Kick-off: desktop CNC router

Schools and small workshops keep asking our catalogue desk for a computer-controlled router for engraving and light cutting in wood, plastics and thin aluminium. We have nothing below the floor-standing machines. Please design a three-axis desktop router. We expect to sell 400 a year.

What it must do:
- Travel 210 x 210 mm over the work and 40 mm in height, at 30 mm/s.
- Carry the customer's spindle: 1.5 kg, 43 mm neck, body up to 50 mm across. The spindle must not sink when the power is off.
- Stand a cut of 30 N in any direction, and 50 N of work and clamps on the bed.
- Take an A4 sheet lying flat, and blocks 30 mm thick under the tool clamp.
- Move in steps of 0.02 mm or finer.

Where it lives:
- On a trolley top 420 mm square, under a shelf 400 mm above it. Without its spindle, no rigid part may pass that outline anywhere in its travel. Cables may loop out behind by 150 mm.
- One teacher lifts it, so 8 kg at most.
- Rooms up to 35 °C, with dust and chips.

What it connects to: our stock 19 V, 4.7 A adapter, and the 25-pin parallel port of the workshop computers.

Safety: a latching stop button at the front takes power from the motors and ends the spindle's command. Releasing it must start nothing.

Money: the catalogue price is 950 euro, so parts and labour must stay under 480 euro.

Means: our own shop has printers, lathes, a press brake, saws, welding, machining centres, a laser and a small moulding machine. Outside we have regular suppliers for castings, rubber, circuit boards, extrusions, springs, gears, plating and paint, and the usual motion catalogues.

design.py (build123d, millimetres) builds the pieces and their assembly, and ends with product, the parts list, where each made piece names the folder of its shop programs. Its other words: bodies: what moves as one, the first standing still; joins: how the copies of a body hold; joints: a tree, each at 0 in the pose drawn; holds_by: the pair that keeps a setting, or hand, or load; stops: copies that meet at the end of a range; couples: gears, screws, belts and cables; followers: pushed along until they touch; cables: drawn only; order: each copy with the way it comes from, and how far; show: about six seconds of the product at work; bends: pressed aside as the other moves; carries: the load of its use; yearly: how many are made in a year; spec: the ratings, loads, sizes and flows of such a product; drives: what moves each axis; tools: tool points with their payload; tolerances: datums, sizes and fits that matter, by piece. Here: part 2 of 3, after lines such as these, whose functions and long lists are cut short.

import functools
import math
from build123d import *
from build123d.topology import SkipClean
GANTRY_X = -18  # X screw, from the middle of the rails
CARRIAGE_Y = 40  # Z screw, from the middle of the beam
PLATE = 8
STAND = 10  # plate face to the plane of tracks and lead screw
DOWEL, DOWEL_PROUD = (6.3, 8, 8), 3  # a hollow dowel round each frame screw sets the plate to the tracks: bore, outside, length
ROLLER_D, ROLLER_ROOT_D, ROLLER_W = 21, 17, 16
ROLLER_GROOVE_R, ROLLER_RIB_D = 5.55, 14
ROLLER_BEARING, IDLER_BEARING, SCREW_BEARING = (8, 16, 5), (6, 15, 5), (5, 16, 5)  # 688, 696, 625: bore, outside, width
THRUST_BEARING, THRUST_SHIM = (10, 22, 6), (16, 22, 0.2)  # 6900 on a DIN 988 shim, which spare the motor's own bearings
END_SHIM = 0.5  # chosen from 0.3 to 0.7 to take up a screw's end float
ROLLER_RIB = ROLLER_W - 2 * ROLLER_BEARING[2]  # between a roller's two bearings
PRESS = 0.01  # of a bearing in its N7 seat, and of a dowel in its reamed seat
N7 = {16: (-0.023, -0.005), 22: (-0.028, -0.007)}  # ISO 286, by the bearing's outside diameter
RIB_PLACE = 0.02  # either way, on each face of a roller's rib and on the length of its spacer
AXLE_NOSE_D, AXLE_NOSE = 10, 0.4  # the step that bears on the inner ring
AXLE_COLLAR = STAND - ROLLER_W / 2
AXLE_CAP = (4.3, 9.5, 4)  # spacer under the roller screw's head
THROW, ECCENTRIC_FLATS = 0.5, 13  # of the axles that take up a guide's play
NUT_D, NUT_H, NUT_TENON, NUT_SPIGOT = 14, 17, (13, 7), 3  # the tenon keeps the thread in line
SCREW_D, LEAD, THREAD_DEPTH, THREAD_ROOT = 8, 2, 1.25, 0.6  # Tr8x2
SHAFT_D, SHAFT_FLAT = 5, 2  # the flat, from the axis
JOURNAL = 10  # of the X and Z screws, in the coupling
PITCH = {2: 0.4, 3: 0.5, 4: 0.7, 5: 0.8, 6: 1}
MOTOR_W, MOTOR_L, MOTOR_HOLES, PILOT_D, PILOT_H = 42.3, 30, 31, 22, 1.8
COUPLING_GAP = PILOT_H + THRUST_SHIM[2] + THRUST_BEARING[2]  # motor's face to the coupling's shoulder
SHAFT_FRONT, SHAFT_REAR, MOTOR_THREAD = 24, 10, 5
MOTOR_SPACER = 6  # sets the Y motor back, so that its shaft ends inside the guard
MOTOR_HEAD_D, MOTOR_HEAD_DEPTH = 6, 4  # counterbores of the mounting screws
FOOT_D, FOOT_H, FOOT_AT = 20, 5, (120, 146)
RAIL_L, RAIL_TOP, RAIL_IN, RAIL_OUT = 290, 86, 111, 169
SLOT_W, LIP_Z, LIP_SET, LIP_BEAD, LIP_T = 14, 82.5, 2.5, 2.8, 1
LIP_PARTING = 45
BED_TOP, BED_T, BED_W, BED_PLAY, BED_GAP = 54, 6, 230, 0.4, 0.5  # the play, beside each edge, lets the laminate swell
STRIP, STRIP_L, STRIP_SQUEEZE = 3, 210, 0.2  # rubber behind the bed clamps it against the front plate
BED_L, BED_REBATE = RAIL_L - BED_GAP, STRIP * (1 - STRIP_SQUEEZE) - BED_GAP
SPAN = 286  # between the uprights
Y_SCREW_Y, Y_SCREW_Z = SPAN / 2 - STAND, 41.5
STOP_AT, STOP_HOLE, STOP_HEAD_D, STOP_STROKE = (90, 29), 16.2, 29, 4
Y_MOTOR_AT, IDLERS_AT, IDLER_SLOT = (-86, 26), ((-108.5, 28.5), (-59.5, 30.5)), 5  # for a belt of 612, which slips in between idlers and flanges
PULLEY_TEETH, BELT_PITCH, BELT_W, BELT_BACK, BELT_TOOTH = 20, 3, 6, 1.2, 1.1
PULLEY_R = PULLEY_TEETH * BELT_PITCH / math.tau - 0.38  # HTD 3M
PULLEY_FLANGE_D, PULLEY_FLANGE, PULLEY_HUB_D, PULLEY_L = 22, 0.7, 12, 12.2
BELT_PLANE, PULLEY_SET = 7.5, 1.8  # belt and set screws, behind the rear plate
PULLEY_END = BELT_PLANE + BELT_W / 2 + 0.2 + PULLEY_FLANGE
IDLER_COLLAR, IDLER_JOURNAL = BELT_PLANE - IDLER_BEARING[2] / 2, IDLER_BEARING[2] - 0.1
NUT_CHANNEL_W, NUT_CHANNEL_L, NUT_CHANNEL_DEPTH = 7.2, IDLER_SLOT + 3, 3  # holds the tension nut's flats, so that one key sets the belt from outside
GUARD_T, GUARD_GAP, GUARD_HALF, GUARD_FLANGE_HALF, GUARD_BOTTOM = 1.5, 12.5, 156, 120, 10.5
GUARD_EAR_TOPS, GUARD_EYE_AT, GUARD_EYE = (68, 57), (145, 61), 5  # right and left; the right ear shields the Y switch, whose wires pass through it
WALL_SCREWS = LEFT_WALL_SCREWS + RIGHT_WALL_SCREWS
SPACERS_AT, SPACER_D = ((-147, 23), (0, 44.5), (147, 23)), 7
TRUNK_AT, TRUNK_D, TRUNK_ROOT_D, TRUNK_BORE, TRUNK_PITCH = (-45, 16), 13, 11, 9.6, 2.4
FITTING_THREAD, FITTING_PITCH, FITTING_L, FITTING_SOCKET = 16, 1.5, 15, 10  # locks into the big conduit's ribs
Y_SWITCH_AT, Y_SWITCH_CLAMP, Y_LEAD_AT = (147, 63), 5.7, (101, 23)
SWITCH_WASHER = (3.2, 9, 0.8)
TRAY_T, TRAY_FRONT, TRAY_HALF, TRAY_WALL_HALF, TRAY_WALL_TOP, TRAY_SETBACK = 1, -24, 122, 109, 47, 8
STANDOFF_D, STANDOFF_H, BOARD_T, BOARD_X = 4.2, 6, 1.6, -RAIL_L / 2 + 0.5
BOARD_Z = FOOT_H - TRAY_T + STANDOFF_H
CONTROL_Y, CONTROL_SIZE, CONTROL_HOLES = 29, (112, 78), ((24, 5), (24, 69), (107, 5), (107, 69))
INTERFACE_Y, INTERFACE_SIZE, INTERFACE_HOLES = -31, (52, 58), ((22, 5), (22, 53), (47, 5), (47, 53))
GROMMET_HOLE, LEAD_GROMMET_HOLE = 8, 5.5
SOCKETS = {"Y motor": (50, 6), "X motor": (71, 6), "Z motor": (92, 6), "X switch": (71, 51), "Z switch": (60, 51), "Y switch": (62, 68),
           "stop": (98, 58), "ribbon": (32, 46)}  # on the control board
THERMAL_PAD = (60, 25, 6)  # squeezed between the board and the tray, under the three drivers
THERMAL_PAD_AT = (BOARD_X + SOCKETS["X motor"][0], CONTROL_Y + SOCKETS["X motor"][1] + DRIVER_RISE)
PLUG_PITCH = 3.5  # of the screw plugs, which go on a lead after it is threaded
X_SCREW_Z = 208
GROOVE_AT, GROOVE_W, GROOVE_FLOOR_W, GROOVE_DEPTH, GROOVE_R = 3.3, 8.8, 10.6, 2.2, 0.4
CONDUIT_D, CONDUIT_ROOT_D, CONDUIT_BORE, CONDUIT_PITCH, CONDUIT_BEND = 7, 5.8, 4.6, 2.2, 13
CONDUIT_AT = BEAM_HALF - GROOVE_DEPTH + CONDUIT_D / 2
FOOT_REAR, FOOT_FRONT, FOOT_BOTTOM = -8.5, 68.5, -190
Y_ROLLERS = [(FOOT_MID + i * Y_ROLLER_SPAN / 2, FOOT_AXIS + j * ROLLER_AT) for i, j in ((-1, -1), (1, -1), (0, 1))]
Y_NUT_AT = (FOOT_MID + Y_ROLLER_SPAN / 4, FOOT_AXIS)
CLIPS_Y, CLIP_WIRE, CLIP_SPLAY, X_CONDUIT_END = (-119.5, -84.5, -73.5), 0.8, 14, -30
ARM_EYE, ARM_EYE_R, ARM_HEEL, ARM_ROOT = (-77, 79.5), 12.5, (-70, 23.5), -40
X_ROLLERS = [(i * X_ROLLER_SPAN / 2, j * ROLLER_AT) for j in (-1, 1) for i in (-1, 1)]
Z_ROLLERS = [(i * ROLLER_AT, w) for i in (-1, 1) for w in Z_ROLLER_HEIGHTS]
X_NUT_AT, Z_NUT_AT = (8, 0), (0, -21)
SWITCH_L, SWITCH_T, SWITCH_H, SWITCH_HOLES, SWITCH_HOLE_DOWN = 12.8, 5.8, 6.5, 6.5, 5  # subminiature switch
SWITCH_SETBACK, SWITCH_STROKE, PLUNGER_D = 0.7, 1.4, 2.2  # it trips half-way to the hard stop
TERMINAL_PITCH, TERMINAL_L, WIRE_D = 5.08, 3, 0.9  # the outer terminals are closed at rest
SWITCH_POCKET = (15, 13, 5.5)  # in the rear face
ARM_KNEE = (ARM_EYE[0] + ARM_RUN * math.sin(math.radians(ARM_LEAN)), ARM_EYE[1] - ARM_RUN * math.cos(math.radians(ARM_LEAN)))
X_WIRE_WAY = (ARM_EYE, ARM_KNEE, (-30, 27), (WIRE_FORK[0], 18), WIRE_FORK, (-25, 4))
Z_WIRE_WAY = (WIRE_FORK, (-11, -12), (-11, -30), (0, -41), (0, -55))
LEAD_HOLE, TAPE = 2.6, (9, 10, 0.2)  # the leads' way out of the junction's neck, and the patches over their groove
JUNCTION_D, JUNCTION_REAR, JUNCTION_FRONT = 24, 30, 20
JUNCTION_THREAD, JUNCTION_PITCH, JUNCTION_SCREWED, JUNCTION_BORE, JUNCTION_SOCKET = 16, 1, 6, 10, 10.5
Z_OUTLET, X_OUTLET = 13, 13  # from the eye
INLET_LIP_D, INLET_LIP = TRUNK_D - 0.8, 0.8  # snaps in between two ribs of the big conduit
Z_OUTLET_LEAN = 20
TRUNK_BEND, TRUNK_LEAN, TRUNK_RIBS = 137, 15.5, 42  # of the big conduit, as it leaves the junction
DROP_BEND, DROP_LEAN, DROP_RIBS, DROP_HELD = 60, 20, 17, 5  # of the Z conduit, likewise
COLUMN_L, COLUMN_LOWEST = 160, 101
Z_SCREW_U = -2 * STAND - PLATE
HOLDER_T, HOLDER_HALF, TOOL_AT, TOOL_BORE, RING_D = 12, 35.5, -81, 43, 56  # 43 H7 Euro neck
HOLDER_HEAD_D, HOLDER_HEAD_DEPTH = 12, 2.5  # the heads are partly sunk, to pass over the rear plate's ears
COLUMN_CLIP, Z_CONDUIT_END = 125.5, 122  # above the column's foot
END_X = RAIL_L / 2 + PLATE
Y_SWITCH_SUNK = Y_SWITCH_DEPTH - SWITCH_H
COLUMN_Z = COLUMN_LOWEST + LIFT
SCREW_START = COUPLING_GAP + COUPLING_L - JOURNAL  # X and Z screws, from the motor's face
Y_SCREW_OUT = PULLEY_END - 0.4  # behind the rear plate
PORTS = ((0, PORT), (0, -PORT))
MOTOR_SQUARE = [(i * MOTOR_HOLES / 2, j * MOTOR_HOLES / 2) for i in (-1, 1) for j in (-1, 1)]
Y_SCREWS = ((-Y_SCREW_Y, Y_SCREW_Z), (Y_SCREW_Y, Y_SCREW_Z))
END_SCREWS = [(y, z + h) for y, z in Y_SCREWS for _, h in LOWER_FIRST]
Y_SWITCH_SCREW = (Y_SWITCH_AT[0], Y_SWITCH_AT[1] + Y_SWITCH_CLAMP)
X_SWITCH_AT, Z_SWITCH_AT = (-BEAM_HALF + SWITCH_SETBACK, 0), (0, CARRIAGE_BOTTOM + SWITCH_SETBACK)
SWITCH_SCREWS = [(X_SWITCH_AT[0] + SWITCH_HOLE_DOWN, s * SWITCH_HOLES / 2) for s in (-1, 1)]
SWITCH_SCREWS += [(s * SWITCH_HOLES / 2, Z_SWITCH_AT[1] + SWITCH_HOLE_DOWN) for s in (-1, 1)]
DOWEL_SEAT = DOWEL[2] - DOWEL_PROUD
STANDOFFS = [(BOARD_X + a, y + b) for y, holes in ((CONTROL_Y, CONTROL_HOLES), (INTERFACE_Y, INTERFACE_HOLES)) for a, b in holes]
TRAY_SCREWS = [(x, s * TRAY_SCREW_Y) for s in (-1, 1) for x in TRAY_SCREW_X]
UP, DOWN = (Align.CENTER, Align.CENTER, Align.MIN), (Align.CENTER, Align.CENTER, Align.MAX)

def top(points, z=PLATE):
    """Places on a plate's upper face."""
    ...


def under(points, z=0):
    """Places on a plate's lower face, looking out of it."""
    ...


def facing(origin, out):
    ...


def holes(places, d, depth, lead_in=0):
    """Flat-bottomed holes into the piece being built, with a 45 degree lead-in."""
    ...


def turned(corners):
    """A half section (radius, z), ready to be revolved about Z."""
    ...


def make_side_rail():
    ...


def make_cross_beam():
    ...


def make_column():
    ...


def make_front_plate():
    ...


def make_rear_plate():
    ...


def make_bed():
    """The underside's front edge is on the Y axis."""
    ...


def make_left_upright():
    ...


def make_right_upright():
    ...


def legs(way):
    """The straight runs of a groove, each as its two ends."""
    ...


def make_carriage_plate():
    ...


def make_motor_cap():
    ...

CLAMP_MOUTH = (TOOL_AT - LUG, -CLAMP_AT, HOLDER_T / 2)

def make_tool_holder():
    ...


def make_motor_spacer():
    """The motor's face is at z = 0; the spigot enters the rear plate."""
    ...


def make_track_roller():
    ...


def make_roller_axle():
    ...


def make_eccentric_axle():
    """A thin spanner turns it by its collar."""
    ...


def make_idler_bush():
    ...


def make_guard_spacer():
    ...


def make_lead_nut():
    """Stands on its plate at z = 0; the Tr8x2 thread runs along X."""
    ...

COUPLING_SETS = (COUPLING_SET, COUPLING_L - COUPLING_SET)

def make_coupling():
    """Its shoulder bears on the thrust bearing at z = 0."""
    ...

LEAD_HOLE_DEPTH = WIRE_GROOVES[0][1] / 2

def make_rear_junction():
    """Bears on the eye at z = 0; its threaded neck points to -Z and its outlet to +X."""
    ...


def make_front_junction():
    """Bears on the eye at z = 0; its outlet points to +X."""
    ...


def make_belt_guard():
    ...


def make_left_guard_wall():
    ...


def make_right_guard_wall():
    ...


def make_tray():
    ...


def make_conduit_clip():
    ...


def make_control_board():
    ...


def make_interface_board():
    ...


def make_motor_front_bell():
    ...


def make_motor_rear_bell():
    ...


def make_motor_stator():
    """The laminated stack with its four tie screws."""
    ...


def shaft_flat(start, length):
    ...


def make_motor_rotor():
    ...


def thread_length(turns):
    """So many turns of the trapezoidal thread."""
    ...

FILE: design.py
def lead_screw(near_end, thread):
    """Rolled Tr8x2 with turned ends; the driven end, with its flat, is at z = 0."""
    r, end, turns = SHAFT_D / 2 - 0.002, near_end + thread, 10
    tip = end + END_SHIM + SCREW_BEARING[2]
    lengths = [Pos(Z=near_end + k * turns * LEAD) * thread_length(turns) for k in range(math.ceil(thread / turns / LEAD))]
    lengths[-1] = lengths[-1].split(Plane.XY.offset(end), Keep.BOTTOM)
    with BuildPart() as journals:
        revolve(turned([(0, 0), (r - 0.3, 0), (r, 0.3), (r, near_end), (0, near_end)]), Axis.Z)
        revolve(turned([(0, end), (r, end), (r, tip - 0.3), (r - 0.3, tip), (0, tip)]), Axis.Z)
        shaft_flat(0, min(near_end - 1, 12))
    with SkipClean():
        return lengths[0].fuse(*lengths[1:], *journals.solids(), glue=True)


LEAD_SCREWS = {"X": (JOURNAL, PLATE + SPAN - SCREW_START - JOURNAL - END_SHIM), "Y": (Y_SCREW_OUT + PLATE, RAIL_L - END_SHIM),
               "Z": (JOURNAL, PLATE + COLUMN_L - SCREW_START - JOURNAL - END_SHIM)}


def bearing_ring(size, outer):
    bore, outside, width = size
    split = bore + 0.32 * (outside - bore)
    with BuildPart() as ring:
        Cylinder((outside if outer else split) / 2, width, align=UP)
        if outer:
            chamfer(ring.edges().filter_by(GeomType.CIRCLE), 0.3)
        Hole((split + 0.1 if outer else bore) / 2)
    return ring.part


PULLEY_SET_Z = PULLEY_END - PULLEY_SET


def make_pulley():
    """HTD 3M, 20 teeth; the outer flange is at z = 0 and the set screw at +X."""
    width = BELT_W + 0.4
    with BuildPart() as pulley:
        with BuildSketch(Plane.XY.offset(PULLEY_FLANGE)):
            Circle(PULLEY_R)
            with PolarLocations(PULLEY_R - 0.25, PULLEY_TEETH):
                Circle(0.95, mode=Mode.SUBTRACT)
        extrude(amount=width)
        with Locations((0, 0, 0), (0, 0, PULLEY_FLANGE + width)):
            Cylinder(PULLEY_FLANGE_D / 2, PULLEY_FLANGE, align=UP)
        Cylinder(PULLEY_HUB_D / 2, PULLEY_L, align=UP)
        Hole(SHAFT_D / 2)
        holes([facing((PULLEY_HUB_D / 2, 0, PULLEY_SET_Z), (1, 0, 0))], 3, PULLEY_HUB_D / 2)
    return pulley.part


def belt_runs(out):
    """The straight runs of the line that lies so far outside the tooth tips, anticlockwise; the back rides on the idlers."""
    idler = -(IDLER_BEARING[1] / 2 + BELT_BACK)
    wheels = [(Vector(c), r + out) for c, r in ((Y_SCREWS[0], PULLEY_R), (IDLERS_AT[0], idler), (Y_MOTOR_AT, PULLEY_R), (IDLERS_AT[1], idler), (Y_SCREWS[1], PULLEY_R))]
    runs = []
    for (a, ra), (b, rb) in zip(wheels, wheels[1:] + wheels[:1]):
        angle = math.atan2((b - a).Y, (b - a).X) - math.acos((ra - rb) / (b - a).length)
        normal = Vector(math.cos(angle), math.sin(angle))
        runs.append((a + normal * ra, b + normal * rb))
    return runs


def make_belt():
    with BuildPart() as belt:  # teeth on the straight runs only
        with BuildSketch():
            for out, mode in ((BELT_BACK, Mode.ADD), (0, Mode.SUBTRACT)):
                runs = belt_runs(out)
                with BuildLine():
                    for (a, b), (c, _) in zip(runs, runs[1:] + runs[:1]):
                        Line(a, b)
                        TangentArc(b, c, tangent=b - a)
                make_face(mode=mode)
            teeth = [a + (b - a).normalized() * (k * BELT_PITCH) for a, b in runs for k in range(2, int((b - a).length / BELT_PITCH) - 1)]
            with Locations(*teeth):
                Circle(BELT_TOOTH - 0.1)
        extrude(amount=BELT_W / 2, both=True)
    return belt.part


# ---- Bought: seals, conduit, switches
def sealing_lip(way):
    """Rubber profile along X, with its bead on the axis and its blade toward way * Y; the upright's foot lifts it."""
    flat = [(0, 0), (LIP_SET + 0.3, 0), (4.8, 0.4), (7, 1.1), (LIP_SET + SLOT_W / 2 - 0.25, 1.8)]
    face = LIP_SET + (SLOT_W - PLATE - LIP_T) / 2 - 0.05
    lifted = [(0, 0), (LIP_SET + 0.3, 0), (face - 0.6, 1.6), (face - 0.05, 4.6), (face, 8.4)]
    eased = [(k / 6 * LIP_PARTING, (1 - k / 6) ** 2) for k in range(7)]
    end = RAIL_L / 2 - 0.5
    stations = [(-end, 0), *[(GANTRY_X + FOOT_REAR - d, t) for d, t in eased[::-1]], *[(GANTRY_X + FOOT_FRONT + d, t) for d, t in eased], (end, 0)]
    sections = []
    for x, t in stations:
        line = [Vector(x, way * (a + (c - a) * t), b + (d - b) * t) for (a, b), (c, d) in zip(flat, lifted)]
        across = [(line[min(k + 1, 4)] - line[max(k - 1, 0)]).cross(Vector(1, 0, 0)).normalized() * (LIP_T / 2) for k in range(5)]
        sections.append(Face(Wire.make_polygon([p + n for p, n in zip(line, across)] + [p - n for p, n in zip(line, across)][::-1])))
    with BuildPart() as lip:
        loft(sections, ruled=True)
        Cylinder(LIP_BEAD / 2, 2 * end, rotation=(0, 90, 0))
    return lip.part


CONDUIT_KNEE, CONDUIT_TURN, CONDUIT_LEAN = -13.5, 85, 11  # the bend toward the motor's leads starts behind the motor's face


def conduit_path(reach):
    """In the motor's frame: along the groove from reach, through the eye, and over toward the leads."""
    with BuildLine(Plane.YZ) as path:
        Line((CONDUIT_AT, reach), (CONDUIT_AT, CONDUIT_KNEE))
        JernArc((CONDUIT_AT, CONDUIT_KNEE), (0, -1), CONDUIT_BEND, -CONDUIT_TURN)
    return path.wire()


def free_path(held, straight, bend, length):
    """A conduit that lies so deep in a bore whose mouth is at z = 0, and curves away toward +Y."""
    with BuildLine(Plane.YZ) as path:
        Line((0, -held), (0, straight))
        JernArc((0, straight), (0, 1), bend, -math.degrees((length - held - straight) / bend))
    return path.wire()


TRUNK_PATH = free_path(4.1 * TRUNK_PITCH + 0.6 * INLET_LIP, 2, TRUNK_BEND, TRUNK_RIBS * TRUNK_PITCH)  # the lip lies behind the fourth rib
DROP_PATH = free_path(DROP_HELD, 1, DROP_BEND, DROP_RIBS * CONDUIT_PITCH)


def conduit(path, outside=CONDUIT_D, root=CONDUIT_ROOT_D, bore=CONDUIT_BORE, pitch=CONDUIT_PITCH):
    ribs = round(path.length / pitch)
    steps = [(k + part, d) for k in range(ribs) for part, d in ((0, root), (0.2, root), (0.35, outside), (0.85, outside))] + [(ribs, root)]
    across = lambda t: Plane(path @ t, x_dir=(1, 0, 0), z_dir=path % t)
    with BuildPart() as tube:
        loft([Face(Wire.make_circle(d / 2, across(k / ribs))) for k, d in steps], ruled=True)
        sweep(Face(Wire.make_circle(bore / 2, across(0))), path, mode=Mode.SUBTRACT)
    return tube.part


def make_conduit_fitting():
    """Bears on the rear plate at z = 0, with its thread toward -Z; the claws in its socket are left off"""
    with BuildPart() as fitting:
        with BuildSketch():
            RegularPolygon(9.5, 6, major_radius=False)
        extrude(amount=4)
        revolve(turned([(0, -PLATE), (FITTING_THREAD / 2 - 0.8, -PLATE), (FITTING_THREAD / 2, 0.8 - PLATE), (FITTING_THREAD / 2, 0), (9.2, 0),
                        (9.2, FITTING_L, 1), (0, FITTING_L)]), Axis.Z)
        Hole(TRUNK_ROOT_D / 2)
        holes(top([(0, 0)], FITTING_L), TRUNK_D, FITTING_SOCKET)
    return fitting.part


def make_lead_tape():
    with BuildPart() as tape:
        Box(*TAPE, align=DOWN)
    return tape.part


def make_switch():
    """The plunger's face is at z = 0 and the terminals point down."""
    with BuildPart() as switch:
        Box(SWITCH_L, SWITCH_T, SWITCH_H, align=DOWN)
        with Locations((0, 0, -SWITCH_H)), GridLocations(TERMINAL_PITCH, 0, 3, 1):
            Box(0.6, 1.6, TERMINAL_L, align=DOWN)
        holes(top([(0, 0)], 0), PLUNGER_D + 0.1, 3)
        holes([facing((s * SWITCH_HOLES / 2, SWITCH_T / 2, -SWITCH_HOLE_DOWN), (0, 1, 0)) for s in (-1, 1)], 2.1, SWITCH_T)
    return switch.part


def make_plunger():
    with BuildPart() as plunger:
        revolve(turned([(0, SWITCH_STROKE - 3), (PLUNGER_D / 2, SWITCH_STROKE - 3), (PLUNGER_D / 2, SWITCH_SETBACK + SWITCH_STROKE, 0.5), (0, SWITCH_SETBACK + SWITCH_STROKE)]), Axis.Z)
    return plunger.part


STOP_DEPTH = 36  # barrel and contact block behind the panel's face


def make_stop_body():
    with BuildPart() as body:
        revolve(turned([(0, -STOP_DEPTH), (7.5, -STOP_DEPTH), (7.5, -16), (8, -16), (8, 0), (11, 0), (11, 3), (5.05, 3), (5.05, -6 - STOP_STROKE), (0, -6 - STOP_STROKE)]), Axis.Z)
        with Locations((0, 0, -STOP_DEPTH)), GridLocations(0, 6, 1, 2):
            Box(2.8, 0.5, 5, align=DOWN)
    return body.part


def make_stop_head():
    r, skirt = STOP_HEAD_D / 2, 3 + STOP_STROKE
    with BuildPart() as head:
        revolve(turned([(0, -6), (5, -6), (5, skirt), (r, skirt, 0.8), (r, skirt + 7, 3), (6, skirt + 8.5, 20), (0, skirt + 8.5)]), Axis.Z)
    return head.part


def hex_nut(d, flats, height):
    with BuildPart() as nut:
        with BuildSketch():
            RegularPolygon(flats / 2, 6, major_radius=False)
            Circle(d / 2, mode=Mode.SUBTRACT)
        extrude(amount=height)
    return nut.part


def lock_nut():
    with BuildPart() as nut:  # ISO 10511 M4
        add(hex_nut(4, 7, 3.2))
        revolve(turned([(2, 3.2), (3.3, 3.2), (3.3, 4.5), (2.8, 5), (2, 5)]), Axis.Z)
    return nut.part


def make_bed_strip():
    with BuildPart() as strip:
        Box(STRIP, STRIP_L, STRIP, align=(Align.MAX, Align.CENTER, Align.MIN))
    return strip.part


def make_thermal_pad():
    with BuildPart() as pad:
        Box(*THERMAL_PAD, align=UP)
    return pad.part


def ring(bore, outside, height):
    with BuildPart() as washer:
        Cylinder(outside / 2, height, align=UP)
        Hole(bore / 2)
    return washer.part


def make_hollow_dowel():
    """The profile's end face is at z = 0."""
    bore, r = DOWEL[0] / 2, (DOWEL[1] + PRESS) / 2
    with BuildPart() as dowel:
        revolve(turned([(bore, -DOWEL_SEAT), (r - 0.3, -DOWEL_SEAT), (r, 0.5 - DOWEL_SEAT), (r, DOWEL_PROUD - 0.5), (r - 0.3, DOWEL_PROUD), (bore, DOWEL_PROUD)]), Axis.Z)
    return dowel.part


def grommet(hole, wall):
    r, bore = hole / 2, hole / 2 - 1.5
    with BuildPart() as sleeve:
        revolve(turned([(bore, -wall - 1.2), (r + 1.5, -wall - 1.2), (r + 1.5, -wall), (r, -wall), (r, 0), (r + 1.5, 0), (r + 1.5, 1.2), (bore, 1.2)]), Axis.Z)
    return sleeve.part


def make_foot():
    with BuildPart() as foot:
        Cone(0.42 * FOOT_D, FOOT_D / 2, FOOT_H, align=DOWN)
    return foot.part


# ---- Bought: screws
def screw(d, length, head, key, socket):
    """head: its half section from the shank up to the crown."""
    crown = head[-1][1]
    with BuildPart() as body:
        revolve(turned([(0, -length), (0.38 * d, -length), (d / 2, 0.12 * d - length), *head, (0, crown)]), Axis.Z)
        with BuildSketch(Plane.XY.offset(crown)):
            RegularPolygon(key / 2, 6, major_radius=False)
        extrude(amount=-socket, mode=Mode.SUBTRACT)
    return body.part


def button_screw(d, length):
    r, k = {3: 2.85, 4: 3.8, 6: 5.25}[d], 0.55 * d  # ISO 7380
    return screw(d, length, [(d / 2, 0), (r, 0), (r, 0.15 * k), (0.78 * r, 0.72 * k, 0.6 * r), (0.42 * r, k)], {3: 2, 4: 2.5, 6: 4}[d], 0.6 * k)


def cap_screw(d, length):
    r = {2: 1.9, 3: 2.75, 5: 4.25}[d]  # ISO 4762
    return screw(d, length, [(d / 2, 0), (r, 0), (r, 0.9 * d), (r - 0.1 * d, d)], {2: 1.5, 3: 2.5, 5: 4}[d], 0.55 * d)


def frame_screw(length):
    return screw(6, length, [(3, 0), (6.8, 0), (6.8, 0.9, 0.4), (5.4, 1), (4.2, 2.7, 3.5), (2.5, 3.3)], 4, 2.1)  # ISO 7380-2 M6


def set_screw(d, length):
    return screw(d, length, [(d / 2, 0)], d / 2, min(0.39 * length, 2.5))  # ISO 4026


def countersunk_screw(length):
    return screw(4, length, [(2, -2.48), (4.48, 0)], 2.5, 1.5)  # ISO 10642 M4


# ---- Where the pieces stand
X, Y, Z, WORLD = Vector(1, 0, 0), Vector(0, 1, 0), Vector(0, 0, 1), Location()


def frame(origin, x_dir, z_dir):
    return Plane(origin, x_dir, z_dir).location


RAILS = [frame((0, s * Y_SCREW_Y, Y_SCREW_Z), Y * s, X * s) for s in (-1, 1)]
REAR, FRONT = frame((-END_X, 0, 0), Y, X), frame((RAIL_L / 2, 0, 0), Y, X)
LEFT, RIGHT = frame((GANTRY_X, -SPAN / 2, X_SCREW_Z), X, -Y), frame((GANTRY_X, SPAN / 2 + PLATE, X_SCREW_Z), X, -Y)
BEAM = frame((GANTRY_X, SPAN / 2, X_SCREW_Z), X, -Y)
CARRIAGE = frame((GANTRY_X - STAND - PLATE, CARRIAGE_Y, X_SCREW_Z), Y, X)
COLUMN = frame((GANTRY_X + Z_SCREW_U, CARRIAGE_Y, COLUMN_Z), -X, Z)
CAP, HOLDER = COLUMN * Pos(Z=COLUMN_L), COLUMN * Pos(Z=-HOLDER_T)
MOTORS = [frame((GANTRY_X, -SPAN / 2 - PLATE, X_SCREW_Z), -X, Y), frame((MOTOR_SPACER - RAIL_L / 2, *Y_MOTOR_AT), Z, -X), CAP * Pos(Z=PLATE) * Rot(Y=180)]  # X, Y, Z
DIRECT = [MOTORS[0], MOTORS[2]]
Y_DRIVES = [frame((-END_X - Y_SCREW_OUT, y, z), Y * math.copysign(1, y), X) for y, z in Y_SCREWS]
PULLEYS = [*[p * Pos(Z=Y_SCREW_OUT - PULLEY_END) for p in Y_DRIVES], frame((-END_X - PULLEY_END, *Y_MOTOR_AT), Z, X)]
DOWELS = [place * p for place, start, end in [*[(r, -RAIL_L / 2, RAIL_L / 2) for r in RAILS], (BEAM, 0, SPAN), (COLUMN, 0, COLUMN_L)] for p in under(PORTS, start) + top(PORTS, end)]
GUIDES = [[LEFT * p for p in under(Y_ROLLERS)], [RIGHT * p for p in top(Y_ROLLERS)], [CARRIAGE * p for p in top(X_ROLLERS)], [CARRIAGE * p * Rot(Z=90) for p in under(Z_ROLLERS)]]
ROLLERS = [p for guide in GUIDES for p in guide]
ECCENTRIC = [k >= 2 for guide in GUIDES for k in range(len(guide))]
ROLLER_CAPS = [p * Pos(THROW * eccentric, 0, STAND + ROLLER_W / 2) for p, eccentric in zip(ROLLERS, ECCENTRIC)]
ROLLER_BEARINGS = [p * Pos(Z=AXLE_COLLAR + k * (ROLLER_BEARING[2] + ROLLER_RIB)) for p in ROLLERS for k in (0, 1)]
NUTS = [LEFT * under([Y_NUT_AT])[0], RIGHT * top([Y_NUT_AT])[0], CARRIAGE * top([X_NUT_AT])[0], CARRIAGE * under([Z_NUT_AT])[0] * Rot(Z=90)]
SCREW_BEARINGS = [p * Pos(Z=-SCREW_BEARING[2]) for p in [REAR * q for q in top(Y_SCREWS)] + [FRONT * q for q in under(Y_SCREWS)] + [RIGHT * Pos(Z=PLATE), COLUMN]]
IDLERS = [REAR * p for p in under(IDLERS_AT)]
FRAME_SCREWS = [REAR * p for p in under(END_SCREWS)] + [FRONT * p for p in top(END_SCREWS)] + [LEFT * p for p in top(PORTS)] + [RIGHT * p for p in under(PORTS)] + [CAP * p for p in top(PORTS)]
MOTOR_SCREWS = [m * p for m in DIRECT for p in top(MOTOR_SQUARE, PLATE - MOTOR_HEAD_DEPTH)]
SET_SCREWS = [m * facing((SHAFT_FLAT + 3, 0, COUPLING_GAP + z), X) for m in DIRECT for z in COUPLING_SETS]
PULLEY_SCREWS = [p * facing((SHAFT_FLAT + 4, 0, PULLEY_SET_Z), X) for p in PULLEYS]
SWITCH_Z = SWITCH_POCKET[2] - SWITCH_T / 2
SWITCHES = [CARRIAGE * frame((*X_SWITCH_AT, SWITCH_Z), Y, -X), REAR * Pos(*Y_SWITCH_AT, PLATE - SWITCH_SETBACK), CARRIAGE * frame((*Z_SWITCH_AT, SWITCH_Z), X, -Y)]
STOP = FRONT * Pos(*STOP_AT, PLATE)
REAR_JUNCTION = CARRIAGE * Pos(*ARM_EYE) * Rot(Z=-90 - Z_OUTLET_LEAN) * Rot(X=180)
FRONT_JUNCTION = CARRIAGE * Pos(*ARM_EYE, PLATE)
FITTING = REAR * under([TRUNK_AT])[0]
TRUNK_END = CARRIAGE * under([ARM_EYE], -JUNCTION_REAR)[0] * Rot(Z=-TRUNK_LEAN)
Z_DROP = REAR_JUNCTION * frame((JUNCTION_D / 2, 0, Z_OUTLET), Z, X) * Rot(Z=DROP_LEAN)
TAPES = [CARRIAGE * frame((a + b) / 2, b - a, Z) for a, b in legs(X_WIRE_WAY)[:3] + legs(Z_WIRE_WAY)[::2]]
CONDUITS = [m * Pos(-GROOVE_AT, CONDUIT_AT) * Rot(Z=CONDUIT_LEAN) * Pos(Y=-CONDUIT_AT) for m in DIRECT]
X_CONDUIT_L, Z_CONDUIT_L = X_CONDUIT_END + SPAN / 2 + PLATE, COLUMN_L + PLATE - Z_CONDUIT_END
CLIPS = [BEAM * Pos(GROOVE_AT, CONDUIT_AT, SPAN / 2 - y) for y in CLIPS_Y] + [COLUMN * Pos(GROOVE_AT, CONDUIT_AT, COLUMN_CLIP)]
LIPS = {way: [Pos(0, s * (SPAN + PLATE) / 2 - way * (SLOT_W / 2 + LIP_SET), LIP_Z) for s in (-1, 1)] for way in (1, -1)}
TRAY_Z = FOOT_H - TRAY_T

if __name__ == "__main__":
    rail, roller, axle, nut, coupling, pulley = make_side_rail(), make_track_roller(), make_roller_axle(), make_lead_nut(), make_coupling(), make_pulley()
    bush, spacer, clip, foot, switch, plunger = make_idler_bush(), make_guard_spacer(), make_conduit_clip(), make_foot(), make_switch(), make_plunger()
    front_bell, stator, rear_bell, rotor = make_motor_front_bell(), make_motor_stator(), make_motor_rear_bell(), make_motor_rotor()
    rings = {(size, outer): bearing_ring(size, outer) for size in (ROLLER_BEARING, IDLER_BEARING, SCREW_BEARING, THRUST_BEARING) for outer in (False, True)}
    y_screw, lips, standoff = lead_screw(*LEAD_SCREWS["Y"]), {way: sealing_lip(way) for way in LIPS}, ring(3, STANDOFF_D, STANDOFF_H)
    frame_m6, m4x30, m4x20, m3x6 = frame_screw(25), button_screw(4, 30), button_screw(4, 20), button_screw(3, 6)

    m3x4, m3x8, m3x14, m2x8, m4x10 = button_screw(3, 4), cap_screw(3, 8), cap_screw(3, 14), cap_screw(2, 8), countersunk_screw(10)
    set3, set4, m6x25 = set_screw(3, 3), set_screw(3, 4), button_screw(6, 25)
    eccentric_axle, axle_cap, dowel, tape = make_eccentric_axle(), ring(*AXLE_CAP), make_hollow_dowel(), make_lead_tape()
    roller_spacer, thrust_shim, end_shim = ring(ROLLER_BEARING[0] + 0.05, AXLE_NOSE_D, ROLLER_RIB), ring(*THRUST_SHIM), ring(SHAFT_D + 0.05, SCREW_D, END_SHIM)
    assembly = Compound(children=[
        *[p * rail for p in RAILS],  # Side rail
        REAR * make_rear_plate(),  # Rear plate-1
        FRONT * make_front_plate(),  # Front plate-1
        Pos(RAIL_L / 2, 0, BED_TOP - BED_T) * make_bed(),  # Bed-1
        Pos(RAIL_L / 2 - BED_L + BED_REBATE, 0, BED_TOP - BED_T + 0.3) * make_bed_strip(),  # Bed strip-1
        *[p * lips[1] for p in LIPS[1]],  # Left lip
        *[p * lips[-1] for p in LIPS[-1]],  # Right lip
        *[Pos(i * FOOT_AT[0], j * FOOT_AT[1], FOOT_H) * foot for j in (-1, 1) for i in (-1, 1)],  # Foot
        LEFT * make_left_upright(),  # Left upright-1
        RIGHT * make_right_upright(),  # Right upright-1
        BEAM * make_cross_beam(),  # Cross beam-1
        CARRIAGE * make_carriage_plate(),  # Carriage plate-1
        COLUMN * make_column(),  # Column-1
        CAP * make_motor_cap(),  # Motor cap-1
        HOLDER * make_tool_holder(),  # Tool holder-1
        HOLDER * facing(CLAMP_MOUTH, -X) * cap_screw(5, 20),  # Clamp screw-1
        *[p * dowel for p in DOWELS],  # Hollow dowel
        *[p * frame_m6 for p in FRAME_SCREWS],  # Frame screw
        *[HOLDER * p * m6x25 for p in under(PORTS, HOLDER_HEAD_DEPTH)],  # Holder screw
        *[p * Pos(Z=STAND) * roller for p in ROLLERS],  # Track roller
        *[p * axle for p, eccentric in zip(ROLLERS, ECCENTRIC) if not eccentric],  # Roller axle
        *[p * eccentric_axle for p, eccentric in zip(ROLLERS, ECCENTRIC) if eccentric],  # Eccentric axle
        *[p * rings[ROLLER_BEARING, False] for p in ROLLER_BEARINGS],  # Roller bearing inner ring
        *[p * rings[ROLLER_BEARING, True] for p in ROLLER_BEARINGS],  # Roller bearing outer ring
        *[p * Pos(Z=STAND - ROLLER_RIB / 2) * roller_spacer for p in ROLLERS],  # Roller spacer
        *[p * axle_cap for p in ROLLER_CAPS],  # Roller cap
        *[p * Pos(Z=AXLE_CAP[2]) * m4x30 for p in ROLLER_CAPS],  # Roller screw
        *[p * nut for p in NUTS],  # Lead nut
        *[p * Pos(Z=-PLATE) * Rot(X=180) * m4x10 for p in NUTS],  # Nut screw
        *[p * front_bell for p in MOTORS],  # Motor front bell
        *[p * stator for p in MOTORS],  # Motor stator
        *[p * rear_bell for p in MOTORS],  # Motor rear bell
        *[p * rotor for p in MOTORS],  # Motor rotor
        *[p * m3x8 for p in MOTOR_SCREWS],  # Motor screw
        MOTORS[1] * make_motor_spacer(),  # Motor spacer-1
        *[MOTORS[1] * p * m3x14 for p in top(MOTOR_SQUARE, MOTOR_SPACER + PLATE - MOTOR_HEAD_DEPTH)],  # Y motor screw
        *[p * Pos(Z=PILOT_H) * thrust_shim for p in DIRECT],  # Thrust shim
        *[p * Pos(Z=PILOT_H + THRUST_SHIM[2]) * rings[THRUST_BEARING, False] for p in DIRECT],  # Thrust bearing inner ring
        *[p * Pos(Z=PILOT_H + THRUST_SHIM[2]) * rings[THRUST_BEARING, True] for p in DIRECT],  # Thrust bearing outer ring
        *[p * Pos(Z=COUPLING_GAP) * coupling for p in DIRECT],  # Coupling
        *[p * set3 for p in SET_SCREWS],  # Coupling set screw
        DIRECT[0] * Pos(Z=SCREW_START) * lead_screw(*LEAD_SCREWS["X"]),  # X lead screw-1
        DIRECT[1] * Pos(Z=SCREW_START) * lead_screw(*LEAD_SCREWS["Z"]),  # Z lead screw-1
        *[p * y_screw for p in Y_DRIVES],  # Y lead screw
        *[p * rings[SCREW_BEARING, False] for p in SCREW_BEARINGS],  # Screw bearing inner ring
        *[p * rings[SCREW_BEARING, True] for p in SCREW_BEARINGS],  # Screw bearing outer ring
        *[p * Pos(Z=SCREW_BEARING[2]) * end_shim for p in SCREW_BEARINGS[2:]],  # End shim
        *[p * pulley for p in PULLEYS],  # Pulley
        *[p * set4 for p in PULLEY_SCREWS],  # Pulley set screw
        REAR * Pos(Z=-BELT_PLANE) * make_belt(),  # Belt-1
        *[p * bush for p in IDLERS],  # Idler bush
        *[p * Pos(Z=IDLER_COLLAR) * rings[IDLER_BEARING, False] for p in IDLERS],  # Idler inner ring
        *[p * Pos(Z=IDLER_COLLAR) * rings[IDLER_BEARING, True] for p in IDLERS],  # Idler outer ring
        IDLERS[0] * Pos(Z=IDLER_COLLAR + IDLER_BEARING[2]) * button_screw(4, 16),  # Idler screw-1
        IDLERS[1] * Pos(Z=IDLER_COLLAR + IDLER_BEARING[2]) * button_screw(4, 25),  # Tension screw-1
        REAR * Pos(*IDLERS_AT[1], PLATE - NUT_CHANNEL_DEPTH) * Rot(Z=90) * lock_nut(),  # Tension nut-1
        *[REAR * p * spacer for p in under(SPACERS_AT)],  # Guard spacer
        REAR * Pos(Z=-GUARD_GAP - GUARD_T) * make_belt_guard(),  # Belt guard-1
        *[REAR * p * m4x20 for p in under(SPACERS_AT, -GUARD_GAP - GUARD_T)],  # Guard screw
        REAR * Pos(Z=-GUARD_GAP) * make_left_guard_wall(),  # Left guard wall-1
        REAR * Pos(Z=-GUARD_GAP) * make_right_guard_wall(),  # Right guard wall-1
        *[REAR * p * m3x6 for p in under(WALL_SCREWS, -GUARD_GAP - GUARD_T)],  # Wall screw
        REAR_JUNCTION * make_rear_junction(),  # Rear junction-1
        FRONT_JUNCTION * make_front_junction(),  # Front junction-1
        CONDUITS[0] * conduit(conduit_path(X_CONDUIT_L)),  # X conduit-1
        CONDUITS[1] * conduit(conduit_path(Z_CONDUIT_L)),  # Z conduit-1
        Z_DROP * conduit(DROP_PATH),  # Z conduit end-1
        TRUNK_END * conduit(TRUNK_PATH, TRUNK_D, TRUNK_ROOT_D, TRUNK_BORE, TRUNK_PITCH),  # Big conduit end-1
        FITTING * make_conduit_fitting(),  # Conduit fitting-1
        *[p * clip for p in CLIPS],  # Conduit clip
        *[p * switch for p in SWITCHES],  # Home switch
        *[p * plunger for p in SWITCHES],  # Switch plunger
        *[CARRIAGE * p * m2x8 for p in under(SWITCH_SCREWS, SWITCH_Z - SWITCH_T / 2)],  # Switch screw
        *[p * tape for p in TAPES],  # Lead tape
        REAR * under([Y_SWITCH_SCREW], Y_SWITCH_SUNK)[0] * ring(*SWITCH_WASHER),  # Switch washer-1
        REAR * under([Y_SWITCH_SCREW], Y_SWITCH_SUNK - SWITCH_WASHER[2])[0] * m3x6,  # Switch clamp screw-1
        STOP * make_stop_body(),  # Stop button body-1
        STOP * make_stop_head(),  # Stop button head-1
        STOP * Pos(Z=-PLATE - 4) * hex_nut(16, 19, 4),  # Stop button nut-1
        Pos(Z=TRAY_Z) * make_tray(),  # Electronics tray-1
        *[p * m3x4 for p in under(TRAY_SCREWS, TRAY_Z)],  # Tray screw
        facing((TRAY_FRONT, *STOP_AT), X) * grommet(GROMMET_HOLE, TRAY_T),  # Grommet-1
        REAR * Pos(*Y_LEAD_AT, PLATE) * grommet(LEAD_GROMMET_HOLE, PLATE),  # Lead grommet-1
        *[p * standoff for p in top(STANDOFFS, TRAY_Z)],  # Standoff
        Pos(*THERMAL_PAD_AT, TRAY_Z + TRAY_T) * make_thermal_pad(),  # Thermal pad-1
        Pos(BOARD_X, CONTROL_Y, BOARD_Z) * make_control_board(),  # Control board-1
        Pos(BOARD_X, INTERFACE_Y, BOARD_Z) * make_interface_board(),  # Interface board-1
        *[p * m3x6 for p in top(STANDOFFS, BOARD_Z + BOARD_T)],  # Board screw
    ])


# ---- The product
def copies(name, *numbers):
    return [f"{name}-{n}" for n in numbers]


def span(name, first, last):
    return copies(name, *range(first, last + 1))


def xyz(v):
    return [round(c, 3) + 0.0 for c in v]


def spot(place, *point):
    return xyz((place * Pos(*point)).position)


def way(place, direction=Z):
    return xyz((place * Pos(direction)).position - place.position)


def made(folder, material, finish, **more):
    return {"folder": folder, "material": material, "finish": finish, **more}


def thread(male, d, pitch, start, end):
    return {"male": male, "d": d, "pitch": pitch, "from": list(start), "to": list(end)}


def bought(name, finish, material, grams, **more):
    return {"bought": name, "finish": finish, "material": material, "grams": grams, **more}


def n7_seats(size, mouths):
    """The limits of the seats that bearings of that size are pressed into."""
    _, outside, width = size
    return [{"at": spot(mouth, 0, 0, -width / 2), "d": outside - PRESS, "size": [round(limit + PRESS, 3) for limit in N7[outside]]} for mouth in mouths]


def lead_screw_piece(axis):
    start, length = LEAD_SCREWS[axis]
    return bought(f"rolled lead screw Tr8x2 x {length:g}, ends machined", "steel", "steel C45", round(0.31 * length + 3), threads=[thread(True, SCREW_D, LEAD, (0, 0, start), (0, 0, start + length))])


def motor(n):
    return [f"Motor {part}-{n}" for part in ("front bell", "stator", "rear bell")]


def axle_name(n):
    eccentric = ECCENTRIC[n - 1]
    return f"{'Eccentric' if eccentric else 'Roller'} axle-{ECCENTRIC[:n].count(eccentric)}"


def fixed_roller_parts(first, last):
    return ([axle_name(n) for n in range(first, last + 1)] + span("Roller bearing inner ring", 2 * first - 1, 2 * last)
            + [c for name in ("Roller spacer", "Roller cap", "Roller screw") for c in span(name, first, last)])


def put(names, source=None, travel=30, **more):
    names = [names] if isinstance(names, str) else names
    return {"put": names, **({"from": xyz(source), "travel": travel} if source is not None else {}), **more}


def bearing(kind, n):
    return [f"{kind} inner ring-{n}", f"{kind} outer ring-{n}"]


def roller_group(n):
    out = Vector(way(ROLLERS[n - 1]))
    return {"group": f"roller {n}", "steps": [put(f"Track roller-{n}"), put(bearing("Roller bearing", 2 * n - 1), -out, 10), put(axle_name(n), -out, 22),
                                              put(f"Roller spacer-{n}", out, 15), put(bearing("Roller bearing", 2 * n), out, 10)]}


def fit_rollers(first, last):
    out = way(ROLLERS[first - 1])
    return [put([f"@roller {n}"], out, 10) for n in range(first, last + 1)] + [put(span("Roller cap", first, last), out, 10), put(span("Roller screw", first, last), out, 35)]


def fit_nut(n):
    out = Vector(way(NUTS[n - 1]))
    return [put(f"Lead nut-{n}", out, 20), put(f"Nut screw-{n}", -out, 15)]


def fit_motor(n, screws):
    out = Vector(way(MOTORS[n - 1]))
    return [put(motor(n) + [f"Motor rotor-{n}"], -out), put(screws, out, 20)]


def doweled(name, profile, first):
    """A profile with the dowels pressed into both its ends."""
    return {"group": name, "steps": [put(profile), *[put(span("Hollow dowel", n, n + 1), way(DOWELS[n - 1]), 10) for n in (first, first + 2)]]}


def fit_direct_motor(n, motor_number):
    out = Vector(way(DIRECT[n - 1]))
    return [put(bearing("Thrust bearing", n), out, 10), put(f"Thrust shim-{n}", -out, 10), *fit_motor(motor_number, span("Motor screw", 4 * n - 3, 4 * n))]


def on(body, place, *stations):
    """Points of a cable, each with its heading, given in a piece's own frame."""
    return [[body, spot(place, *point), way(place, Vector(heading).normalized())] for point, heading in stations]


def cable(d, finish, *runs):
    return {"d": d, "finish": finish, "through": [point for run in runs for point in run]}


def socket(name, approach, height=31, core=0):
    """The last bend of a lead, down into its plug on the control board."""
    plug = Vector(BOARD_X + SOCKETS[name][0], CONTROL_Y + SOCKETS[name][1], BOARD_Z + BOARD_T) + X * (core * PLUG_PITCH / 2)
    return on("frame", WORLD, (plug - approach * 11 + Z * height, approach), (plug + Z * (height - 11), -Z), (plug + Z * 0.5, -Z))


def backward(run):
    return [[body, at, [-c + 0.0 for c in heading]] for body, at, heading in run[::-1]]


def in_path(body, place, path, fractions, offset=(0, 0, 0)):
    """Points of a cable inside a ribbed piece of conduit."""
    return on(body, place, *[(path @ t + Vector(offset), path % t) for t in fractions])


def trunk(side=0, lift=0):
    """The big conduit's arch from its fitting to its ribbed end, or a lead's place beside its middle. It is 455 long between fitting and junction's mouth, and the far corners need 425."""
    mouth = Pos(-END_X, TRUNK_AT[0] + side, TRUNK_AT[1] + lift)
    return (on("frame", mouth, ((FITTING_SOCKET - FITTING_L, 0, 0), -X), ((-FITTING_L, 0, 0), -X), ((-58, 17, -3), (-0.7, 0.7, 0.05)), ((lift - 92, 66, 55), (0.15, 0.2, 1)))
            + backward(in_path("carriage", TRUNK_END, TRUNK_PATH, [1], (side, lift, 0))))


def to_junction(name, side, lift=0, core=0):
    """A lead from its plug, round the interface board and through the big conduit; it is long enough to let the tray down."""
    y, z = TRUNK_AT[0] + side, TRUNK_AT[1] + lift
    inside = on("frame", WORLD, ((-END_X, y, z), X), ((-RAIL_L / 2 + 12, y, z), X), ((BOARD_X + SOCKETS[name][0] + core, y + 32, z + 22), Y))
    return (backward(inside + socket(name, Y, 31 + 3 * abs(core), core)) + trunk(side, lift)
            + backward(in_path("carriage", TRUNK_END, TRUNK_PATH, [0, 0.12, 0.56], (side, lift, 0))))


def in_groove(way, side, depth, clear=2.5):
    """A wire along the straight runs of a groove in the carriage plate."""
    runs = [(a, b, (b - a).normalized()) for a, b in legs(way)]
    return on("carriage", CARRIAGE, *[(p + Z.cross(along) * side + Z * depth, along) for a, b, along in runs for p in (a + along * clear, b - along * clear)])


def down_the_arm(name, core, layer):
    """A switch's wire, out through the junction's neck and along the groove to its fork; the X switch's pair lies under the other."""
    depth, down = LEAD_HOLE_DEPTH + layer / 2, (Vector(ARM_KNEE) - Vector(ARM_EYE)).normalized()
    neck = on("carriage", CARRIAGE, (Vector(ARM_EYE) + Z.cross(down) * (core / 2) - down * layer + Z * (depth - 5), Z))
    return to_junction(name, core / 2, -2.5 * layer, core) + neck + in_groove([Vector(ARM_EYE) + down * 2, *X_WIRE_WAY[1:-1]], core / 2, depth)


def x_switch_lead(core):
    """The lower terminal's wire passes behind the other two."""
    tips = X_SWITCH_AT[0] + SWITCH_H + TERMINAL_L
    behind = [((tips + 1.5, 0, SWITCH_Z), -Y)] if core > 0 else []
    return (down_the_arm("X switch", core, 1) + in_groove(X_WIRE_WAY[-2:], core / 2, LEAD_HOLE_DEPTH + 0.5)[:1]
            + on("carriage", CARRIAGE, *behind, ((tips - 0.5, -core * TERMINAL_PITCH, SWITCH_Z), (-1, -0.6, 0))))


def z_switch_lead(core):
    tips = Z_SWITCH_AT[1] + SWITCH_H + TERMINAL_L
    return (down_the_arm("Z switch", core, -1) + in_groove(Z_WIRE_WAY, core / 2, LEAD_HOLE_DEPTH - 0.5, 3.5)
            + on("carriage", CARRIAGE, ((core * TERMINAL_PITCH, tips - 1, SWITCH_Z), (core, -0.5, 0))))


def y_switch_lead(core):
    """Through the guard's ear, round its edge and in through the rear plate, with a loop to let the tray down."""
    side = core * 0.6
    return (on("frame", SWITCHES[1], ((core * TERMINAL_PITCH, 0, -SWITCH_H - TERMINAL_L + 1), -Z))
            + on("frame", REAR * Pos(*GUARD_EYE_AT, -GUARD_GAP - GUARD_T), ((core, 0, 0), -Z), ((side - 20, -16 - side, -11), (-1, -0.9, 0)))
            + on("frame", Pos(-END_X, Y_LEAD_AT[0] + side, Y_LEAD_AT[1]), ((-GUARD_GAP - 1, 0.5, 0.5), (1, -0.2, -0.2)), ((-2, 0, 0), X), ((PLATE + 4, 0, 0), X),
                 ((32 + side, -18, 16), -Y), ((52, -38, 20), X))
            + socket("Y switch", Y, core=core))


def in_conduit(body, place, reach):
    """A motor's leads, through the fixed conduit into its rear bell."""
    path = conduit_path(reach)
    bend = (reach - CONDUIT_KNEE) / path.length
    return in_path(body, place, path, (bend, (1 + bend) / 2, 1)) + on(body, place, ((0, MOTOR_W / 2 - 2, 4 - MOTOR_L), -Y))


X_LOOP = (on("carriage", FRONT_JUNCTION, ((JUNCTION_D / 2 - 4, 0, X_OUTLET), X), ((JUNCTION_D / 2 + 1, 0, X_OUTLET), X))
          + on("gantry", CARRIAGE, ((10, CONDUIT_AT + 44, PLATE + X_OUTLET), X), ((32, CONDUIT_AT + 22, PLATE + X_OUTLET), -Y), ((10, CONDUIT_AT + 0.3, PLATE + STAND + GROOVE_AT), -X))
          + on("gantry", CONDUITS[0], ((0, CONDUIT_AT, X_CONDUIT_L), -Z)))
Z_LOOP = (in_path("carriage", Z_DROP, DROP_PATH, [1]) + on("carriage", CARRIAGE, ((-83, 18, -7), -Y))
          + on("column", COLUMN, ((-3.5, CONDUIT_AT + 23, Z_CONDUIT_END - 23), -Y), ((GROOVE_AT, CONDUIT_AT, Z_CONDUIT_END), Z)))


def hinge(name, body, place):
    return {"name": name, "type": "hinge", "on": body, "moves": name, "at": xyz(place.position), "axis": way(place)}


ORANGE, SILVER, PLATES, PROFILES = "#ee7a1a paint", "anodised aluminium", "aluminium 6061-T6", "aluminium 6063-T6"
MOTOR = "stepper motor NEMA 17 ST4118S1404, 2.8 V 1.4 A, 0.2 N m"
HOME_SWITCH, STOP_BUTTON = "long-stroke subminiature microswitch, 0.7 pretravel and 1.3 overtravel, 30 V 1 A", "latching emergency stop switch 16 mm, 30 V 5 A"
ROLLER_RIDES = [("gantry", "Y axis", "Side rail-1")] * 3 + [("gantry", "Y axis", "Side rail-2")] * 3 + [("carriage", "X axis", "Cross beam-1")] * 4 + [("carriage", "Z axis", "Column-1")] * 4
SWITCH_USES = [("X switch", "carriage", "Left upright-1"), ("Y switch", "frame", "Right upright-1"), ("Z switch", "carriage", "Tool holder-1")]
TURN = 360 / LEAD  # degrees a millimetre

product = {
    "name": "Desktop CNC router",
    "yearly": 400,
    "pieces": {
        "Side rail": made("side_rail", PROFILES, SILVER),
        "Cross beam": made("cross_beam", PROFILES, SILVER),
        "Column": made("column", PROFILES, SILVER),
        "Front plate": made("front_plate", PLATES, ORANGE),
        "Rear plate": made("rear_plate", PLATES, ORANGE),
        "Left upright": made("left_upright", PLATES, ORANGE),
        "Right upright": made("right_upright", PLATES, ORANGE),
        "Carriage plate": made("carriage_plate", PLATES, ORANGE),
        "Motor cap": made("motor_cap", PLATES, ORANGE),
        "Tool holder": made("tool_holder", PLATES, ORANGE),
        "Motor spacer": made("motor_spacer", PLATES, "aluminium"),
        "Bed": made("bed", "phenolic laminate", "#e6e6e2 plastic"),
        "Track roller": made("track_roller", "brass C360", "brass"),
        "Roller axle": made("roller_axle", "free-cutting steel 11SMnPb30", "blackened steel"),
        "Eccentric axle": made("eccentric_axle", "free-cutting steel 11SMnPb30", "blackened steel"),
        "Idler bush": made("idler_bush", "free-cutting steel 11SMnPb30", "blackened steel"),
        "Lead nut": made("lead_nut", "brass C360", "brass", threads=[thread(False, SCREW_D, LEAD, (-NUT_D / 2, 0, STAND), (NUT_D / 2, 0, STAND))]),
        "Coupling": made("coupling", "brass C360", "brass"),
        "Guard spacer": made("guard_spacer", PLATES, "aluminium"),
        "Belt guard": made("belt_guard", "aluminium 5052-H32", ORANGE),
        "Left guard wall": made("left_guard_wall", PLATES, "aluminium"),
        "Right guard wall": made("right_guard_wall", PLATES, "aluminium"),
        "Electronics tray": made("tray", "galvanised steel DX51D", "zinc steel"),
        "Rear junction": made("rear_junction", "acetal (POM)", "black plastic", threads=[thread(True, JUNCTION_THREAD, JUNCTION_PITCH, (0, 0, -PLATE - JUNCTION_SCREWED), (0, 0, 2 - PLATE))]),
        "Front junction": made("front_junction", "acetal (POM)", "black plastic", threads=[thread(False, JUNCTION_THREAD, JUNCTION_PITCH, (0, 0, 0), (0, 0, JUNCTION_SCREWED + 1.5))]),
        "Conduit clip": made("conduit_clip", "stainless spring steel 301", "stainless steel", flexible=True),
        "Control board": made("control_board", "FR4", "green plastic"),
        "Interface board": made("interface_board", "FR4", "green plastic"),
        "Motor front bell": bought(MOTOR, "#9a9a9c paint", "aluminium A380", 32, threads=[thread(False, 3, PITCH[3], (a, b, 0), (a, b, -MOTOR_THREAD)) for a, b in MOTOR_SQUARE]),
        "Motor stator": bought(MOTOR, "black paint", "electrical steel M400-50A", 100),
        "Motor rear bell": bought(MOTOR, "#9a9a9c paint", "aluminium A380", 28),
        "Motor rotor": bought(MOTOR, "stainless steel", "stainless steel 303", 40),
        "X lead screw": lead_screw_piece("X"),
        "Y lead screw": lead_screw_piece("Y"),
        "Z lead screw": lead_screw_piece("Z"),
        "Pulley": bought("timing pulley HTD 3M, 20 teeth, bore 5", "aluminium", PLATES, 7, threads=[thread(False, 3, PITCH[3], (PULLEY_HUB_D / 2, 0, PULLEY_SET_Z), (SHAFT_D / 2, 0, PULLEY_SET_Z))]),
        "Belt": bought("timing belt HTD 612-3M, 6 wide", "black rubber", "rubber CR", 9),
        "Left lip": bought("sealing lip profile with 2.8 bead", "black rubber", "rubber EPDM", 5),
        "Right lip": bought("sealing lip profile with 2.8 bead", "black rubber", "rubber EPDM", 5),
        "X conduit": bought("corrugated conduit NW 4.5", "black plastic", "PA6", 1, flexible=True),
        "Z conduit": bought("corrugated conduit NW 4.5", "black plastic", "PA6", 1, flexible=True),
        "Z conduit end": bought("corrugated conduit NW 4.5", "black plastic", "PA6", 0.5, flexible=True),
        "Big conduit end": bought("corrugated conduit NW 10", "black plastic", "PA6", 3, flexible=True),
        "Conduit fitting": bought("straight conduit fitting NW 10, M16x1.5, with locking claws", "black plastic", "PA6", 3, threads=[thread(True, FITTING_THREAD, FITTING_PITCH, (0, 0, 0), (0, 0, -PLATE))]),
        "Lead tape": bought("self-adhesive glass cloth tape 9 x 0.2", "black plastic", "fabric", 0.03),
        "Home switch": bought(HOME_SWITCH, "black plastic", "PBT-GF30", 0.5),
        "Switch plunger": bought(HOME_SWITCH, "white plastic", "acetal (POM)", 0.05),
        "Stop button body": bought(STOP_BUTTON, "black plastic", "PA6-GF30 V0", 9, threads=[thread(True, 16, 1, (0, 0, 0), (0, 0, -16))]),
        "Stop button head": bought(STOP_BUTTON, "#b81c24 plastic", "PC", 5),
        "Stop button nut": bought("panel nut M16x1", "black plastic", "PA6-GF30", 1, threads=[thread(False, 16, 1, (0, 0, 0), (0, 0, 4))]),
        "Grommet": bought("cable grommet 5 x 8", "black rubber", "rubber EPDM", 0.4),
        "Lead grommet": bought("cable grommet 2.5 x 5.5 for an 8 wall", "black rubber", "rubber EPDM", 0.2),
        "Clamp screw": {"bought": "ISO4762 M5x20", "finish": "stainless steel"},
        "Frame screw": bought("flange button head screw M6x25, ISO 7380-2", "stainless steel", "stainless steel 304", 7.2, threads=[thread(True, 6, 1, (0, 0, 0), (0, 0, -25))]),
        "Hollow dowel": bought("hollow dowel 8 m6 x 6.3 x 8, ground", "steel", "steel C45", 1.2),
        "Roller spacer": bought(f"spacer ring 8 x 10 x 6, length within {RIB_PLACE}", "steel", "free-cutting steel 11SMnPb30", 1.3),
        "Roller cap": bought("spacer ring 4.3 x 9.5 x 4", "steel", "free-cutting steel 11SMnPb30", 1.8),
        "Thrust shim": bought("shim ring DIN 988 16 x 22 x 0.2", "steel", "steel DC01", 0.3),
        "End shim": bought("shim washer 5 x 8, 0.3 to 0.7 thick", "steel", "steel DC01", 0.1),
        "Switch washer": bought("polyamide washer DIN 9021 M3", "white plastic", "PA6", 0.05),
        "Bed strip": bought("self-adhesive solid rubber strip 3 x 3", "black rubber", "rubber EPDM", 2.3),
        "Thermal pad": bought("self-adhesive insulating thermal gap pad 60 x 25 x 6, 3 W/mK, 25 Shore 00", "grey rubber", "silicone", 26),
        **{f"{kind} {which} ring": {"bought": f"BEARING {size}"} for kind, size in (("Roller bearing", 688), ("Screw bearing", 625), ("Thrust bearing", 6900), ("Idler", 696))
           for which in ("inner", "outer")},
        **{name: {"bought": size} for name, size in {
            "Holder screw": "ISO7380 M6x25", "Roller screw": "ISO7380 M4x30", "Y motor screw": "ISO4762 M3x14", "Nut screw": "ISO10642 M4x10",
            "Motor screw": "ISO4762 M3x8", "Coupling set screw": "ISO4026 M3x3", "Pulley set screw": "ISO4026 M3x4", "Idler screw": "ISO7380 M4x16",
            "Tension screw": "ISO7380 M4x25", "Tension nut": "ISO10511 M4", "Guard screw": "ISO7380 M4x20", "Wall screw": "ISO7380 M3x6", "Switch screw": "ISO4762 M2x8",
            "Switch clamp screw": "ISO7380 M3x6", "Tray screw": "ISO7380 M3x4", "Board screw": "ISO7380 M3x6",
            "Standoff": "STANDOFF M3x6", "Foot": "FOOT 20x5"}.items()},
    },
    "tolerances": {
        "Track roller": {"features": [*n7_seats(ROLLER_BEARING, top([(0, 0)], ROLLER_W / 2) + under([(0, 0)], -ROLLER_W / 2)),
                                      *[{"at": [(ROLLER_RIB_D + ROLLER_BEARING[1]) / 4, 0, s * ROLLER_RIB / 2], "place": RIB_PLACE} for s in (-1, 1)]]},
        "Rear plate": {"features": n7_seats(SCREW_BEARING, top(Y_SCREWS))},
        "Front plate": {"features": n7_seats(SCREW_BEARING, under(Y_SCREWS))},
        "Right upright": {"features": n7_seats(SCREW_BEARING, top([(0, 0)]))},
        **{name: {"features": n7_seats(THRUST_BEARING, under([(0, 0)]))} for name in ("Left upright", "Motor cap")},
        "Tool holder": {"features": [*n7_seats(SCREW_BEARING, top([(0, 0)], HOLDER_T)), {"at": [TOOL_AT, 0, HOLDER_T / 2], "d": TOOL_BORE, "size": "H7"}]},
    },

    "bodies": {
        "frame": ["Rear plate-1"],
        "gantry": ["Left upright-1", "Right upright-1", "Cross beam-1", "X conduit-1", "Screw bearing outer ring-5", "Thrust bearing outer ring-1", "Thrust shim-1",
                   *span("Frame screw", 9, 12), *fixed_roller_parts(1, 6), *motor(1),
                   *span("Motor screw", 1, 4), *span("Hollow dowel", 9, 12), *span("Lead nut", 1, 2), *span("Nut screw", 1, 2), *span("Conduit clip", 1, 3)],
        "carriage": ["Carriage plate-1", "Rear junction-1", "Front junction-1", "Big conduit end-1", "Z conduit end-1", *fixed_roller_parts(7, 14), *span("Lead nut", 3, 4),
                     *span("Nut screw", 3, 4), *span("Lead tape", 1, len(TAPES)), *copies("Home switch", 1, 3), *span("Switch screw", 1, 4)],
        "column": ["Column-1", "Motor cap-1", "Tool holder-1", "Clamp screw-1", "Z conduit-1", "Conduit clip-4", "Screw bearing outer ring-6", *span("Frame screw", 13, 14),
                   "Thrust bearing outer ring-2", "Thrust shim-2", *span("Holder screw", 1, 2), *motor(3), *span("Motor screw", 5, 8), *span("Hollow dowel", 13, 16)],
        "X screw": ["X lead screw-1", "Motor rotor-1", "Coupling-1", "Screw bearing inner ring-5", "Thrust bearing inner ring-1", "End shim-3", *span("Coupling set screw", 1, 2)],
        "Z screw": ["Z lead screw-1", "Motor rotor-3", "Coupling-2", "Screw bearing inner ring-6", "Thrust bearing inner ring-2", "End shim-4", *span("Coupling set screw", 3, 4)],
        "left Y screw": ["Y lead screw-1", "Pulley-1", "Pulley set screw-1", "End shim-1", *copies("Screw bearing inner ring", 1, 3)],
        "right Y screw": ["Y lead screw-2", "Pulley-2", "Pulley set screw-2", "End shim-2", *copies("Screw bearing inner ring", 2, 4)],
        "Y rotor": ["Motor rotor-2", "Pulley-3", "Pulley set screw-3"],
        **{f"idler {n}": [f"Idler outer ring-{n}"] for n in (1, 2)},
        **{f"roller {n}": [f"Track roller-{n}", *span("Roller bearing outer ring", 2 * n - 1, 2 * n)] for n in range(1, len(ROLLERS) + 1)},
        **{name: [f"Switch plunger-{n}"] for n, (name, _, _) in enumerate(SWITCH_USES, 1)},
        "stop button": ["Stop button head-1"],
    },
